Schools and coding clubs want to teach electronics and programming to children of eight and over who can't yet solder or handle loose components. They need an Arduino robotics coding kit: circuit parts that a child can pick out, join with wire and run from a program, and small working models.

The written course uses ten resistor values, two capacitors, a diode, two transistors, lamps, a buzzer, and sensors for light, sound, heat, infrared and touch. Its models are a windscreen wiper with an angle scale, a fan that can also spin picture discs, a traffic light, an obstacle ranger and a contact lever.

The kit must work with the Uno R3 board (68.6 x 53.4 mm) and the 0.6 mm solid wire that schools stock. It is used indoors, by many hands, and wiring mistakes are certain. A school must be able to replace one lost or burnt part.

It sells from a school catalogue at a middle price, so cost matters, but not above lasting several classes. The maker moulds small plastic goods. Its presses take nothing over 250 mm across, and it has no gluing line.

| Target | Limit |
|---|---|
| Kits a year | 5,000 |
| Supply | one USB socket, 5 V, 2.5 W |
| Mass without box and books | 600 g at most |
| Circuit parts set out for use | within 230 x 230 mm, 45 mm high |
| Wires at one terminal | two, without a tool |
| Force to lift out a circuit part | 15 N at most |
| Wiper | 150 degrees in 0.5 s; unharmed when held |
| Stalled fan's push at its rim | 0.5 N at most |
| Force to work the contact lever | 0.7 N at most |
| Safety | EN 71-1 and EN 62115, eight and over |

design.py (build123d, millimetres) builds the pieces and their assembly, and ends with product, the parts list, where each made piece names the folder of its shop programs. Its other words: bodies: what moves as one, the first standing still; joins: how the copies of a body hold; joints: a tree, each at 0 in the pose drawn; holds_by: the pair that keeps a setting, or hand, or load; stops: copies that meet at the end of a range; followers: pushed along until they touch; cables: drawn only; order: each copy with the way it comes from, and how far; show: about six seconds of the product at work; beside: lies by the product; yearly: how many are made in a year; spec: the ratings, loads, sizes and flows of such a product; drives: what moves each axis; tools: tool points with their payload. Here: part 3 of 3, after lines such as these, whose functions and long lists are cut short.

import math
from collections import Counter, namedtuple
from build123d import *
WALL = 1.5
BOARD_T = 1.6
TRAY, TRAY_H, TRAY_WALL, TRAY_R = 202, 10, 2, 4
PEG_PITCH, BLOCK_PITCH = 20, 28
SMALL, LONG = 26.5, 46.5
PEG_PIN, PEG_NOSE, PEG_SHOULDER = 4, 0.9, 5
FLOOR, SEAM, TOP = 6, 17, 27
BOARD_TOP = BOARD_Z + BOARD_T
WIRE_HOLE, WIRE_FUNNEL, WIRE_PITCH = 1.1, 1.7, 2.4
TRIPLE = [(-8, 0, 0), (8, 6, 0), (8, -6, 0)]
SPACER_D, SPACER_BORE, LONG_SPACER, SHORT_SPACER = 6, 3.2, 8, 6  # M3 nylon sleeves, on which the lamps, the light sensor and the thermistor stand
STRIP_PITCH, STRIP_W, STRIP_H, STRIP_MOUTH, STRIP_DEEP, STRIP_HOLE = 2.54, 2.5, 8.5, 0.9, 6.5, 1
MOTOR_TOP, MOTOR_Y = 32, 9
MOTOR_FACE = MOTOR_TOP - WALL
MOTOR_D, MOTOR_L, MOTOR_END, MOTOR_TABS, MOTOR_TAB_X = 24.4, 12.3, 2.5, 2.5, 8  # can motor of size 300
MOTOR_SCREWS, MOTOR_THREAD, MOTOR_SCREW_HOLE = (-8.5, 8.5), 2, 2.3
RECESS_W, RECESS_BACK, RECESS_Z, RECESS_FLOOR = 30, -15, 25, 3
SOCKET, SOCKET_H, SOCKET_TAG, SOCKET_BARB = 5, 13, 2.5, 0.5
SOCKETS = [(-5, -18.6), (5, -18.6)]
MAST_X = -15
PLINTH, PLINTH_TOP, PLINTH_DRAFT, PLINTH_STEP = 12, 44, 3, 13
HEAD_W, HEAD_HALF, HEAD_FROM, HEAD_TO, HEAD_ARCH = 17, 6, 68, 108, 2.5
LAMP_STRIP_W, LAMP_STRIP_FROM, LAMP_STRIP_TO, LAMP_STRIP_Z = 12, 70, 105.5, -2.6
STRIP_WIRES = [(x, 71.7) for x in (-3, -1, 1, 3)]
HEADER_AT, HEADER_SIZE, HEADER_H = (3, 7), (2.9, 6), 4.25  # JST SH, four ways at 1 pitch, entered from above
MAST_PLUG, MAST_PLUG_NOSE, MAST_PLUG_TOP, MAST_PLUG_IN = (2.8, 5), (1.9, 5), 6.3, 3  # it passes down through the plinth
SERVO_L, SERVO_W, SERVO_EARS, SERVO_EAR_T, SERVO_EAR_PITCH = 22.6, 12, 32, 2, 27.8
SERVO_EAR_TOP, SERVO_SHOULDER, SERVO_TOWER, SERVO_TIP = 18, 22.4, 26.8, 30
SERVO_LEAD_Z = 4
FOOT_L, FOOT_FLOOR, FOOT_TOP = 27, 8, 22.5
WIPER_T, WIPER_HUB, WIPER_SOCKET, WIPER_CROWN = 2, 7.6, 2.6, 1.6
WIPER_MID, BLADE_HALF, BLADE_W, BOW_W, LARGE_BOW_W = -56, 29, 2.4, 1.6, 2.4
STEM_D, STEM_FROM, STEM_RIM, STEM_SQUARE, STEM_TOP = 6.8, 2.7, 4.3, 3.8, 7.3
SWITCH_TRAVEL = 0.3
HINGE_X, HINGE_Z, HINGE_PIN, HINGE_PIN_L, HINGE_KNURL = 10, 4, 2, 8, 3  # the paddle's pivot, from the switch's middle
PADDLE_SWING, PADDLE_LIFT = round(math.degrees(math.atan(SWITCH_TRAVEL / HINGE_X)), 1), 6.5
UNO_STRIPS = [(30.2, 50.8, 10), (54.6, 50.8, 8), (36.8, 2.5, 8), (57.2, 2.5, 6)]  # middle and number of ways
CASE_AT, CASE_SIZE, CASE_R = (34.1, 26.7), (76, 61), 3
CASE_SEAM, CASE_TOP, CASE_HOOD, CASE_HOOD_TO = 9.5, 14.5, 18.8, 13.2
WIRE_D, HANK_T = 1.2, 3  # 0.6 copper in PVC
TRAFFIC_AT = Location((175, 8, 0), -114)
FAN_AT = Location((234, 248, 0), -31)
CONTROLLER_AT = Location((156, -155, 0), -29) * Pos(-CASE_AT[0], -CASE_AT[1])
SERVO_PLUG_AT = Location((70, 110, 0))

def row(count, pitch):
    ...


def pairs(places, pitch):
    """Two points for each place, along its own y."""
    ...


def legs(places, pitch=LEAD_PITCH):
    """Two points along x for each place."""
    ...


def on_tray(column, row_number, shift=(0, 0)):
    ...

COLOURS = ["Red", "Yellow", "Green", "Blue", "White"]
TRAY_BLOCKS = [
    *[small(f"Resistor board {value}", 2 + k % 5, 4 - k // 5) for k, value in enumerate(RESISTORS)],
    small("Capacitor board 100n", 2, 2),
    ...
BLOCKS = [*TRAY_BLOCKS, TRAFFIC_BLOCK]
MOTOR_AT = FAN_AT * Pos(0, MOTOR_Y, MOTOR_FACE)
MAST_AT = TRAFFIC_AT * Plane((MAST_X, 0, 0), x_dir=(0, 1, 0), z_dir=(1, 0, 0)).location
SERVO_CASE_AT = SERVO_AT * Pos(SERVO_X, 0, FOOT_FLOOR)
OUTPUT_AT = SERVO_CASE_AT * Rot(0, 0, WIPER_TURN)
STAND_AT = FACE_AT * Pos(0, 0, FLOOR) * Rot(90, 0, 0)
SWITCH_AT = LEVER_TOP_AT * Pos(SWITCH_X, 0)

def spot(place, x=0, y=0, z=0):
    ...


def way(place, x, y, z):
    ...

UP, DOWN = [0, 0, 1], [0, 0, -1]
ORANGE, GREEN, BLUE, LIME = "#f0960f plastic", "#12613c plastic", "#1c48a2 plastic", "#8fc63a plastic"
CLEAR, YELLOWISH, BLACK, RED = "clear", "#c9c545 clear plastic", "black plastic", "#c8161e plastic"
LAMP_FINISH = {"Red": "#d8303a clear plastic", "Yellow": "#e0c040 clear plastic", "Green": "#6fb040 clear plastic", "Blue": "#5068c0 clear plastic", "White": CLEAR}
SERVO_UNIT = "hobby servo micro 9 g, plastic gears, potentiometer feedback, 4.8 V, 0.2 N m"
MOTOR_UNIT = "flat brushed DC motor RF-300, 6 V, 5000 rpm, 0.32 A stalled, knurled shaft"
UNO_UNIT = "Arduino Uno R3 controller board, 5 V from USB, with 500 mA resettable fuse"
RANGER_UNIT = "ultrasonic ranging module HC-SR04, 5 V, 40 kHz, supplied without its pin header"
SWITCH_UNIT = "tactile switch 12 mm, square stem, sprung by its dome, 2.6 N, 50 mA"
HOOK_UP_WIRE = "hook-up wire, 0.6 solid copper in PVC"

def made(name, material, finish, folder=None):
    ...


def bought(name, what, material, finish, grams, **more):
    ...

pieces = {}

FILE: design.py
for entry in (
    made("Tray", "PC", "#6e706c plastic"),
    *[made(name, "PC", CLEAR) for name in ("Small base", "Wide base", "Large base", "Touch foot", "Lever foot", "Case base", "Case lid", "Reset button")],
    made("Servo foot", "PC", CLEAR),
    made("Traffic base", "PC", YELLOWISH, "wide_base"),
    made("Motor base", "PC", YELLOWISH, "large_base"),
    made("Winder", "PC", "#e2dfb8 plastic"),
    *[made(name, "ABS", ORANGE) for name in ("Plain cap", "Lamp cap", "Sound cap", "Transistor cap", "Infrared cap", "RGB cap", "Lamp bar cap", "Motor cap")],
    *[made(name, "ABS", GREEN) for name in ("Traffic cap", "Mast front", "Mast back")],
    *[made(name, "ABS", BLUE) for name in ("Wiper", "Paddle", "Face stand")],
    made("Propeller", "PP", LIME),
    made("Disc carrier", "ABS", LIME),
    made("Coupling", "acetal (POM)", "#d8d8d0 plastic"),
    {"Contact clip": {"folder": "contact_clip", "material": "phosphor bronze", "finish": "tin", "flexible": True}},
    *[made(block.board, "FR4", "#c9a56a plastic") for block in BLOCKS],
    made("Lamp strip board", "FR4", "green plastic"),
    made("Touch board", "FR4", "#0f8050 plastic"),
    made("Lever board", "FR4", "white plastic"),
    made("Picture disc", "card", "#e9a45a paint"),
    made("Sector disc", "card", "#b0307a paint", "small_disc"),
    made("Spiral disc", "card", "#55555a paint", "small_disc"),
    made("Crossroads card", "card", "#717a8c paint"),
    made("Dial card", "card", "#e23a28 paint"),
    made("Green car", "card", "#43ad33 paint", "car"),
    made("Red car", "card", "#d0242a paint", "car"),
    *[bought(f"{colour} {use}LED", f"LED 5 mm, {colour.lower()}, 20 mA", "epoxy", LAMP_FINISH[colour], 0.3)
      for use, colours in (("", COLOURS), ("bar ", COLOURS[:3]), ("signal ", COLOURS[:3])) for colour in colours],
    bought("RGB LED", "LED 5 mm, red, green and blue in one diffused body, common cathode, 3 x 20 mA", "epoxy", "white plastic", 0.35),
    *[bought(f"{size} spacer", f"round spacer M3 x {length}, bore 3.2, outside 6, nylon", "PA6", "white plastic", grams)
      for size, length, grams in (("Long", LONG_SPACER, 0.18), ("Short", SHORT_SPACER, 0.14))],
    bought("Infrared LED", "infrared LED 3 mm, 940 nm, 20 mA, 0.03 W", "epoxy", CLEAR, 0.15),
    bought("Infrared receiver", "photodiode 3 mm, 940 nm, 0.01 W", "epoxy", BLACK, 0.15),
    bought("Light sensor", "light-dependent resistor 5 mm, 10 k", "ceramic", "#e8b890 plastic", 0.2),
    bought("Thermistor", "NTC thermistor 10 k, epoxy-coated drop 4 mm, radial leads", "epoxy", "#e0954a plastic", 0.12),
    bought("Microphone", "electret microphone, 9.7 round, two pins, 0.5 mA", "aluminium", "aluminium", 0.65),
    bought("Buzzer", "active buzzer 9 x 5.5, 5 V, 25 mA", "PBT", BLACK, 0.8),
    bought("Socket strip", "socket strip, three ways, 2.54 pitch, 3 A", "PBT", BLACK, 0.13),
    *[{name: {"bought": "TAPPING 2.2x6.5", "finish": "blackened steel"}} for name in ("Touch screw", "Mast screw", "Servo screw", "Lever screw")],
    bought("Hinge pin", "steel pin 2 x 8, knurled in the middle", "steel", "zinc steel", 0.2),
    bought("Ranger socket", "socket strip, four ways, 2.54 pitch, 3 A", "PBT", BLACK, 0.17),
    bought("Mast header", "JST SH header BM04B-SRSS-TB, four ways, top entry, 1 A", "PA6", "#e8e0c8 plastic", 0.08),
    bought("Mast plug", "JST SH plug SHR-04V-S, four ways, crimped to its wires, 1 A", "PBT", "white plastic", 0.05),
    {"Motor screw": {"bought": "ISO7045 M2x4"}},  # ordered with a nylon locking patch, since liquid thread lock cracks ABS
    bought("Motor", MOTOR_UNIT, "steel", "zinc steel", 21.6,
           threads=[{"male": False, "d": MOTOR_THREAD, "pitch": 0.4, "from": [x, 0, 0], "to": [x, 0, -3]} for x in MOTOR_SCREWS]),
    bought("Motor shaft", MOTOR_UNIT, "steel", "steel", 0.5),
    bought("Motor capacitor", "ceramic capacitor 100 nF 50 V, axial", "ceramic", "#d8a030 plastic", 0.15),
    bought("Red socket", "snap-in spring socket for two 0.6 wires, red, solder tag, 2 A", "PA6", RED, 0.6),
    bought("Black socket", "snap-in spring socket for two 0.6 wires, black, solder tag, 2 A", "PA6", BLACK, 0.6),
    bought("Servo case", SERVO_UNIT, "PC", "#163a8c plastic", 8.3),
    bought("Servo output", SERVO_UNIT, "acetal", "white plastic", 0.4),
    bought("Servo plug", "servo plug, three ways, 2.54 pitch", "PBT", BLACK, 0.3),
    bought("Ranger board", RANGER_UNIT, "FR4", "#1d4f9a plastic", 2.8),
    bought("Ranger parts", RANGER_UNIT, "epoxy", BLACK, 0.8),
    bought("Ranger transducer", RANGER_UNIT, "aluminium", "aluminium", 2.2),
    bought("Ranger liner", RANGER_UNIT, "PA6", BLACK, 0.2),
    bought("Switch body", SWITCH_UNIT, "PA6", BLACK, 0.85),
    bought("Switch stem", SWITCH_UNIT, "acetal", "#d98a3a plastic", 0.12),
    bought("Controller board", UNO_UNIT, "FR4", "#1b3a72 plastic", 11.5),
    bought("Controller sockets", UNO_UNIT, "PBT", BLACK, 4.5),
    bought("Controller chips", UNO_UNIT, "epoxy", "#2b2826 plastic", 4.5),
    bought("Controller metal parts", UNO_UNIT, "brass", "nickel", 4.5),
    bought("Red wire", HOOK_UP_WIRE + ", red", "copper wire in PVC", "#b8402a plastic", 2.7),
    bought("Black wire", HOOK_UP_WIRE + ", black", "copper wire in PVC", "#2a1c1a plastic", 1.6),
    bought("Green wire", HOOK_UP_WIRE + ", green", "copper wire in PVC", "#55b855 plastic", 7),
    bought("Bare wire coil", "tinned copper wire 0.6", "copper", "tin", 0.8),
):
    pieces.update(entry)

counted = Counter()


def next_copy(piece):
    counted[piece] += 1
    return f"{piece}-{counted[piece]}"


def put(copies, side=None, travel=25, **more):
    step = {"put": copies if isinstance(copies, list) else [copies], **more}
    return {**step, "from": side, "travel": travel} if side else step


def group(name, *steps):
    return {"group": name, "steps": list(steps)}


# Every block: clips and lamps are soldered in, the board is laid on the base's ribs, and the cap snaps over it.
joins, order = [], [put("Tray-1")]
for block in BLOCKS:
    base_copy, cap_copy, board_copy = next_copy(block.base), next_copy(block.cap), next_copy(block.board)
    soldered = [next_copy("Contact clip") for _ in block.terminals] + [next_copy(part) for part, _ in block.parts]
    joins += [[cap_copy, base_copy, "snap"], *[[part, board_copy, "solder"] for part in soldered]]
    name = block.board.removesuffix(" board").replace(" board", "")
    spacers = [put([next_copy(block.spacer) for _ in block.parts], UP, 12)] if block.spacer else []
    hanging = [put(soldered.pop(), DOWN, 12)] if block.cap == "RGB cap" else []
    order.append(group(f"{name} circuit", put(board_copy), *spacers, put(soldered, UP, 12), *hanging))
    if block in TRAY_BLOCKS:
        joins.append([base_copy, "Tray-1", "press"])
        order += [group(f"{name} block", put(base_copy), put(f"@{name} circuit", UP, 12), put(cap_copy, UP)), put(f"@{name} block", UP, 40)]

SIGNAL_LAMPS = [f"{colour} signal LED-1" for colour in COLOURS[:3]]
ROTOR = ["Motor shaft-1", "Coupling-1", "Propeller-1"]
RANGER = ["Ranger board-1", "Ranger parts-1", "Ranger transducer-1", "Ranger transducer-2", "Ranger liner-1", "Ranger liner-2"]
UNO = ["Controller board-1", "Controller sockets-1", "Controller chips-1", "Controller metal parts-1"]
HANKS = {"Red wire-1": "Winder-1", "Black wire-1": "Winder-1", "Red wire-2": "Winder-1", "Green wire-1": "Winder-2"}
LOOSE = ["Spiral disc-1", "Crossroads card-1", "Dial card-1", "Green car-1", "Red car-1", "Bare wire coil-1", "Servo plug-1"]
FORWARD = way(MAST_AT, 0, 0, 1)

joins += [
    ["Touch foot-1", "Tray-1", "press"], ["Socket strip-1", "Touch board-1", "solder"], ["Socket strip-2", "Touch board-1", "solder"],
    ["Mast front-1", "Traffic cap-1", "snap"], ["Mast back-1", "Traffic cap-1", "snap"], ["Mast plug-1", "Mast header-1", "press"],
    *[[led, "Lamp strip board-1", "solder"] for led in SIGNAL_LAMPS],
    ["Motor cap-1", "Motor base-1", "snap"], ["Red socket-1", "Motor cap-1", "snap"], ["Black socket-1", "Motor cap-1", "snap"],
    ["Motor capacitor-1", "Motor-1", "solder"],
    ["Coupling-1", "Motor shaft-1", "press"], ["Propeller-1", "Coupling-1", "press"],
    ["Wiper-1", "Servo output-1", "press"],
    ["Face stand-1", "Ranger board-1", "snap"], ["Ranger socket-1", "Ranger board-1", "solder"],
    ["Switch body-1", "Lever board-1", "solder"], ["Socket strip-3", "Lever board-1", "solder"], ["Socket strip-4", "Lever board-1", "solder"], ["Hinge pin-1", "Lever foot-1", "press"],
    ["Case lid-1", "Case base-1", "snap"], *[[part, UNO[0], "solder"] for part in UNO[1:]],
    ["Reset button-1", UNO[-1], "rests"],
    ["Picture disc-1", "Disc carrier-1", "rests"], ["Disc carrier-1", "Sector disc-1", "rests"], ["Sector disc-1", "Spiral disc-1", "rests"],
    *[[hank_copy, winder_copy, "linked"] for hank_copy, winder_copy in HANKS.items()],
]
order += [
    group("touch circuit", put("Touch board-1"), put("Socket strip-1", UP, 12), put("Socket strip-2", UP, 12)),
    group("touch module", put("Touch foot-1"), put("@touch circuit", UP, 12), put(["Touch screw-1", "Touch screw-2"], UP, 12)),
    put("@touch module", UP, 40),
    group("lamp strip", put("Lamp strip board-1"), put(SIGNAL_LAMPS, FORWARD, 12)),
    group("mast", put("Mast front-1"), put("@lamp strip", way(MAST_AT, 0, 0, -1), 15), put("Mast back-1", way(MAST_AT, 0, 0, -1), 15),
          put(["Mast screw-1", "Mast screw-2"], way(MAST_AT, 0, 0, -1), 12)),
    group("signal", put("Traffic cap-1"), put("@mast", UP, 20)),  # the plug on the mast's wires drops through the plinth ahead of the post
    group("traffic light", put("Traffic base-1"), put("@Traffic circuit", UP, 12), put("Mast plug-1", UP, 8), put("@signal", UP, 20)),
    put("@traffic light", UP, 40),
    group("motor", put(["Motor-1", "Motor shaft-1"]), put("Motor capacitor-1", DOWN, 10)),
    group("fan", put("Motor cap-1"), put("@motor", DOWN, 35), put(["Motor screw-1", "Motor screw-2"], UP, 10), put(["Red socket-1", "Black socket-1"], UP),
          put("Coupling-1", UP, 15), put("Motor base-1", DOWN), put("Propeller-1", UP, 15)),  # an anvil backs the shaft while the coupling goes on
    put("@fan", UP, 60),
    group("wiper drive", put("Servo foot-1"), put(["Servo case-1", "Servo output-1"], UP), put("Servo screw-1", UP, 12), put("Wiper-1", UP, 10)),
    put("@wiper drive", UP, 50),
    put("Face stand-1", UP, 60),
    group("ranger", put(RANGER), put("Ranger socket-1", way(STAND_AT, 0, 0, -1), 12)),
    put("@ranger", way(STAND_AT, 0, 0, -1), 20),
    group("lever circuit", put("Lever board-1"), put(["Switch body-1", "Switch stem-1"], UP, 12), put("Socket strip-3", UP, 12), put("Socket strip-4", UP, 12)),
    group("lever", put("Lever foot-1"), put("@lever circuit", UP, 15), put("Lever screw-1", UP, 12), put("Paddle-1", UP, 12), put("Hinge pin-1", way(SWITCH_AT, 0, -1, 0), 12)),
    put("@lever", UP),
    group("controller", put("Case base-1"), put(UNO, UP, 15), put("Reset button-1", UP, 15), put("Case lid-1", UP)),
    put("@controller", UP),
    put(LOOSE, UP), put("Sector disc-1", UP), put("Disc carrier-1", UP), put("Picture disc-1", UP),
    put(["Winder-1", "Winder-2"], UP), *[put(hank_copy, in_place="wound") for hank_copy in HANKS],
]


def cable(diameter, finish, *points, bend=4):
    """A cable along straight runs between the points, with rounded corners."""
    points = [Vector(*p) for p in points]
    runs = [b - a for a, b in zip(points, points[1:])]
    through = [(points[0], runs[0])]
    for corner, before, after in zip(points[1:], runs, runs[1:]):
        reach = min(bend, 0.48 * before.length, 0.48 * after.length)
        through += [(corner - before.normalized() * reach, before), (corner + after.normalized() * reach, after)]
    through.append((points[-1], runs[-1]))
    return {"d": diameter, "finish": finish, "through": [["frame", [round(v, 2) for v in p], [round(v, 3) for v in d.normalized()]] for p, d in through]}


# Supply: one rail, 5 V and 500 mA, from a computer through the controller's USB socket and its resettable fuse, which holds 0.5 A and trips at 1 A.
# The controller takes 0.05 A, and the lessons run one drive at a time. The USB cable is left out; there is no stop button: pulling that cable stops everything.
#   Wiper lesson, 0.45 A. Servo (0.4 A running, 1.3 A stalled, its driver and potentiometer inside): its own lead and plug, then wires to the 5 V at the
#     fan's red socket, to pin 9 and, at the power transistor's emitter clip, to ground. Through 0.7 ohm of fuse and cable a start or reversal draws 1.1 A
#     for some hundredths of a second, too short to trip the fuse; the rail dips to 4.2 V, where the processor needs 3.8, and the servo gives nine tenths
#     of its peak torque. A wiper that is held trips the fuse, which saves the servo.
#   Fan lesson, 0.12 A, and 0.34 A as it starts. Motor (0.05 A running, 0.27 A stalled, a capacitor across its tabs; it runs either way round): red socket
#     to the 5V pin, black socket to the collector of the power transistor (1 A), whose block holds a clamp diode and a 0.25 A resettable fuse;
#     the emitter goes to ground, and pin 11 drives the base.
#   Traffic light: four wires down the post to a plug on its board. It, the ranger, touch pad, lever and other blocks are not connected: the child
#     wires them lesson by lesson.
# The hook-up wires of the wiper and fan lessons, and the servo's lead
YELLOW, BROWN, WHITE = "#e0c020 plastic", "#5a3520 plastic", "white plastic"
LIE, LANE, ARCH = WIRE_D / 2, 1.4, 5
TRANSISTOR_AT = on_tray(3, 0)
BASE_HOLE, _, _, COLLECTOR_HOLE, EMITTER_HOLE, SERVO_RETURN_HOLE = pairs(TRIPLE, WIRE_PITCH)
SERVO_FEED_HOLE, FAN_FEED_HOLE, FAN_RETURN_HOLE, _ = legs(SOCKETS, WIRE_PITCH)


def lane(k, y, z=LIE):
    """The k-th wire along the tray's right side."""
    return TRAY / 2 + (k + 1) * LANE, y, z


def from_controller(x, strip_y, k, out=None, rise=0):
    """Up from a socket, over the case's back edge at x = out, and down to the table as the k-th wire."""
    high, behind = CASE_TOP + ARCH + rise, CASE_AT[1] + CASE_SIZE[1] / 2 + 12 + k * LANE
    points = [(x, strip_y, CASE_TOP - ARCH), (x, strip_y, high), (out or x, behind - 8, high), (out or x, behind, LIE), (-10, behind, LIE)]
    return [spot(CONTROLLER_AT, *p) for p in points]


def to_transistor(hole, k):
    """Along the gap behind the front row, and over the cap's edge into a hole."""
    gap, lie, high = PEG_PITCH - 2 + k * LANE, PEG_PIN + LIE, TOP + ARCH + k * LANE
    points = [(TRAY / 2 - 8, gap, lie), (hole[0], gap, lie), (hole[0], gap, high), (*hole, high), (*hole, TOP - ARCH)]
    return [spot(TRANSISTOR_AT, *p) for p in points]


def to_servo_plug(k):
    y = row(3, STRIP_PITCH)[k]
    return [lane(k, spot(SERVO_PLUG_AT, 0, y)[1]), spot(SERVO_PLUG_AT, 16, y, 1.3), spot(SERVO_PLUG_AT, 2, y, 1.3)]

def to_fan(hole, k):
    x, y = hole
    points = [(k * LANE, -LONG - 10, LIE), (x, -LONG + 10, LIE), (x, -LONG + 16, RECESS_Z + ARCH + 1), (x, y, RECESS_Z + ARCH + 1), (x, y, RECESS_Z - 4)]
    return [spot(FAN_AT, *p) for p in points]


def servo_lead(k, finish):
    y = row(3, WIRE_D)[k]
    points = [spot(SERVO_CASE_AT, SERVO_W / 2, y, SERVO_LEAD_Z - 1), spot(SERVO_CASE_AT, SERVO_W + 4 + y, y, SERVO_LEAD_Z - 1),
              spot(SERVO_CASE_AT, SERVO_W + 14 + y, -10, LIE - FOOT_FLOOR), spot(SERVO_PLUG_AT, -140, y + 2, LIE),
              spot(SERVO_PLUG_AT, -18, row(3, STRIP_PITCH)[k], 1.3), spot(SERVO_PLUG_AT, -7, row(3, STRIP_PITCH)[k], 1.3)]
    return cable(WIRE_D, finish, *points)


def motor_wire(socket, finish):
    x, low = math.copysign(MOTOR_TAB_X, socket[0]), RECESS_Z - SOCKET_H - 1
    points = [(socket[0], socket[1] + 0.2, low), (x, socket[1] + 10, low - 1), (x, MOTOR_Y, low - 1), (x, MOTOR_Y, MOTOR_FACE - MOTOR_L - MOTOR_TABS)]
    return cable(0.9, finish, *[spot(FAN_AT, *p) for p in points])


def mast_wire(k, finish):
    """From the plug, in a loop that lets the cap be held 30 above it, and up the post."""
    x, z = row(4, 0.85)[k], LAMP_STRIP_Z + BOARD_T + 0.4
    y, high, low = HEADER_AT[1] + row(4, 1)[k], TOP - WALL - 0.7, BOARD_TOP + 0.8
    loop = [(HEADER_AT[0], y, BOARD_TOP + MAST_PLUG_IN), (HEADER_AT[0], y, high), (HEADER_AT[0] - 5.5, y, high), (HEADER_AT[0] - 6.5, y, low),
            (MAST_X + z, y, low), (MAST_X + z, x, high - 2 + x)]
    mast = [(x, PLINTH_TOP, z), (x, HEAD_FROM + 2, z), (*STRIP_WIRES[k], z)]
    return cable(0.8, finish, *[spot(TRAFFIC_AT, *p) for p in loop], *[spot(MAST_AT, *p) for p in mast])


TOP_STRIP, LOW_STRIP = UNO_STRIPS[0][1], UNO_STRIPS[2][1]
GND_PIN, PIN_11, PIN_9, FIVE_VOLT_PIN = 26.4, 34, 39.1, 38.1
STEP_UP, FORK_Y = TRAY_H + 3, TRAY / 2 + 10
cables = [
    *[servo_lead(k, finish) for k, finish in enumerate((BROWN, RED, YELLOW))],
    *[motor_wire(socket, finish) for socket, finish in zip(SOCKETS, (RED, BLACK))],
    *[mast_wire(k, finish) for k, finish in enumerate((BLACK, GREEN, YELLOW, RED))],
    cable(WIRE_D, BLACK, *from_controller(GND_PIN, TOP_STRIP, 0), lane(2, -72, STEP_UP), *to_transistor(EMITTER_HOLE, 2)),
    cable(WIRE_D, WHITE, *from_controller(PIN_11, TOP_STRIP, 1), lane(3, -70, STEP_UP), *to_transistor(BASE_HOLE, 3)),
    cable(WIRE_D, YELLOW, *from_controller(PIN_9, TOP_STRIP, 3), lane(2, -71), *to_servo_plug(2)),
    cable(WIRE_D, RED, *from_controller(FIVE_VOLT_PIN, LOW_STRIP, 4, 44, 2), lane(3, -70), lane(3, FORK_Y), *to_fan(FAN_FEED_HOLE, 0)),
    cable(WIRE_D, RED, *to_fan(SERVO_FEED_HOLE, -1)[::-1], lane(5, FORK_Y + 6, ARCH / 2), lane(-4, FORK_Y - 1, ARCH / 2), *to_servo_plug(1)[1:]),
    cable(WIRE_D, BLACK, *to_transistor(SERVO_RETURN_HOLE, 1)[::-1], lane(0, -56, STEP_UP), lane(0, -36), *to_servo_plug(0)),
    cable(WIRE_D, BLACK, *to_transistor(COLLECTOR_HOLE, 0)[::-1], lane(4, -58, STEP_UP), lane(4, -36), lane(4, FORK_Y - 1), *to_fan(FAN_RETURN_HOLE, 1)),
]

product = {
    "name": "Arduino robotics coding kit (modular electronics toy)",
    "yearly": 5000,
    "pieces": pieces,
    "bodies": {"frame": ["Tray-1"], "wiper": ["Servo output-1", "Wiper-1"], "rotor": ROTOR, "paddle": ["Paddle-1"], "button": ["Switch stem-1"]},
    "joins": joins,
    "joints": [
        {"name": "wiper", "type": "hinge", "on": "frame", "moves": "wiper", "at": spot(SERVO_CASE_AT, z=SERVO_TOWER), "axis": UP, "range": [0, 180]},
        {"name": "fan", "type": "hinge", "on": "frame", "moves": "rotor", "at": spot(MOTOR_AT), "axis": UP},
        {"name": "paddle", "type": "hinge", "on": "frame", "moves": "paddle", "at": spot(SWITCH_AT, HINGE_X, 0, HINGE_Z), "axis": way(SWITCH_AT, 0, -1, 0),
         "range": [-PADDLE_LIFT, PADDLE_SWING], "holds_by": "hand"},
        {"name": "button", "type": "slide", "on": "frame", "moves": "button", "at": spot(SWITCH_AT, z=STEM_FROM), "axis": DOWN,
         "range": [0, SWITCH_TRAVEL], "holds_by": ["Switch body-1", "Switch stem-1"]},
    ],
    "followers": [{"joint": "button", "between": ["Switch stem-1", "Paddle-1"], "toward": -1}],  # the switch's dome lifts stem and paddle
    "stops": [{"joint": "paddle", "at": -PADDLE_LIFT, "between": ["Paddle-1", "Lever foot-1"]}],  # the other way, the switch stops it
    "drives": [
        {"joint": "wiper", "by": ["Servo case-1", "Servo output-1"], "rated": 0.065, "peak": 0.2, "speed": 660},
        {"joint": "fan", "by": ["Motor-1", "Motor shaft-1"], "rated": 0.0005, "peak": 0.0026, "speed": 21000},  # at 4.8 V, with its propeller
    ],
    "tools": [{"on": "Wiper-1", "at": spot(OUTPUT_AT, WIPER_MID, 6, SERVO_TIP + WIPER_CROWN), "payload_kg": 0.005}],
    "cables": cables,
    "order": order,
    # In use the servo foot, motor block, traffic light, face and lever are pegged into the tray.
    "beside": ["Traffic base-1", "Motor base-1", "Servo foot-1", "Face stand-1", *RANGER, "Ranger socket-1", "Lever foot-1",
               "Case base-1", *LOOSE, "Sector disc-1", "Disc carrier-1", "Picture disc-1", "Winder-1", "Winder-2", *HANKS],
    "show": [
        {"move": {"paddle": PADDLE_SWING}, "seconds": 0.4},
        {"move": {"paddle": 0, "wiper": 170}, "seconds": 1},
        {"move": {"wiper": 20}, "seconds": 0.8},
        {"move": {"wiper": 170}, "seconds": 0.8},
        {"move": {"wiper": 0}, "seconds": 1},
        {"move": {"fan": 2520}, "seconds": 2.4},
    ],
    "spec": {"grams": 560, "volts": 5, "watts": 2.5},
}
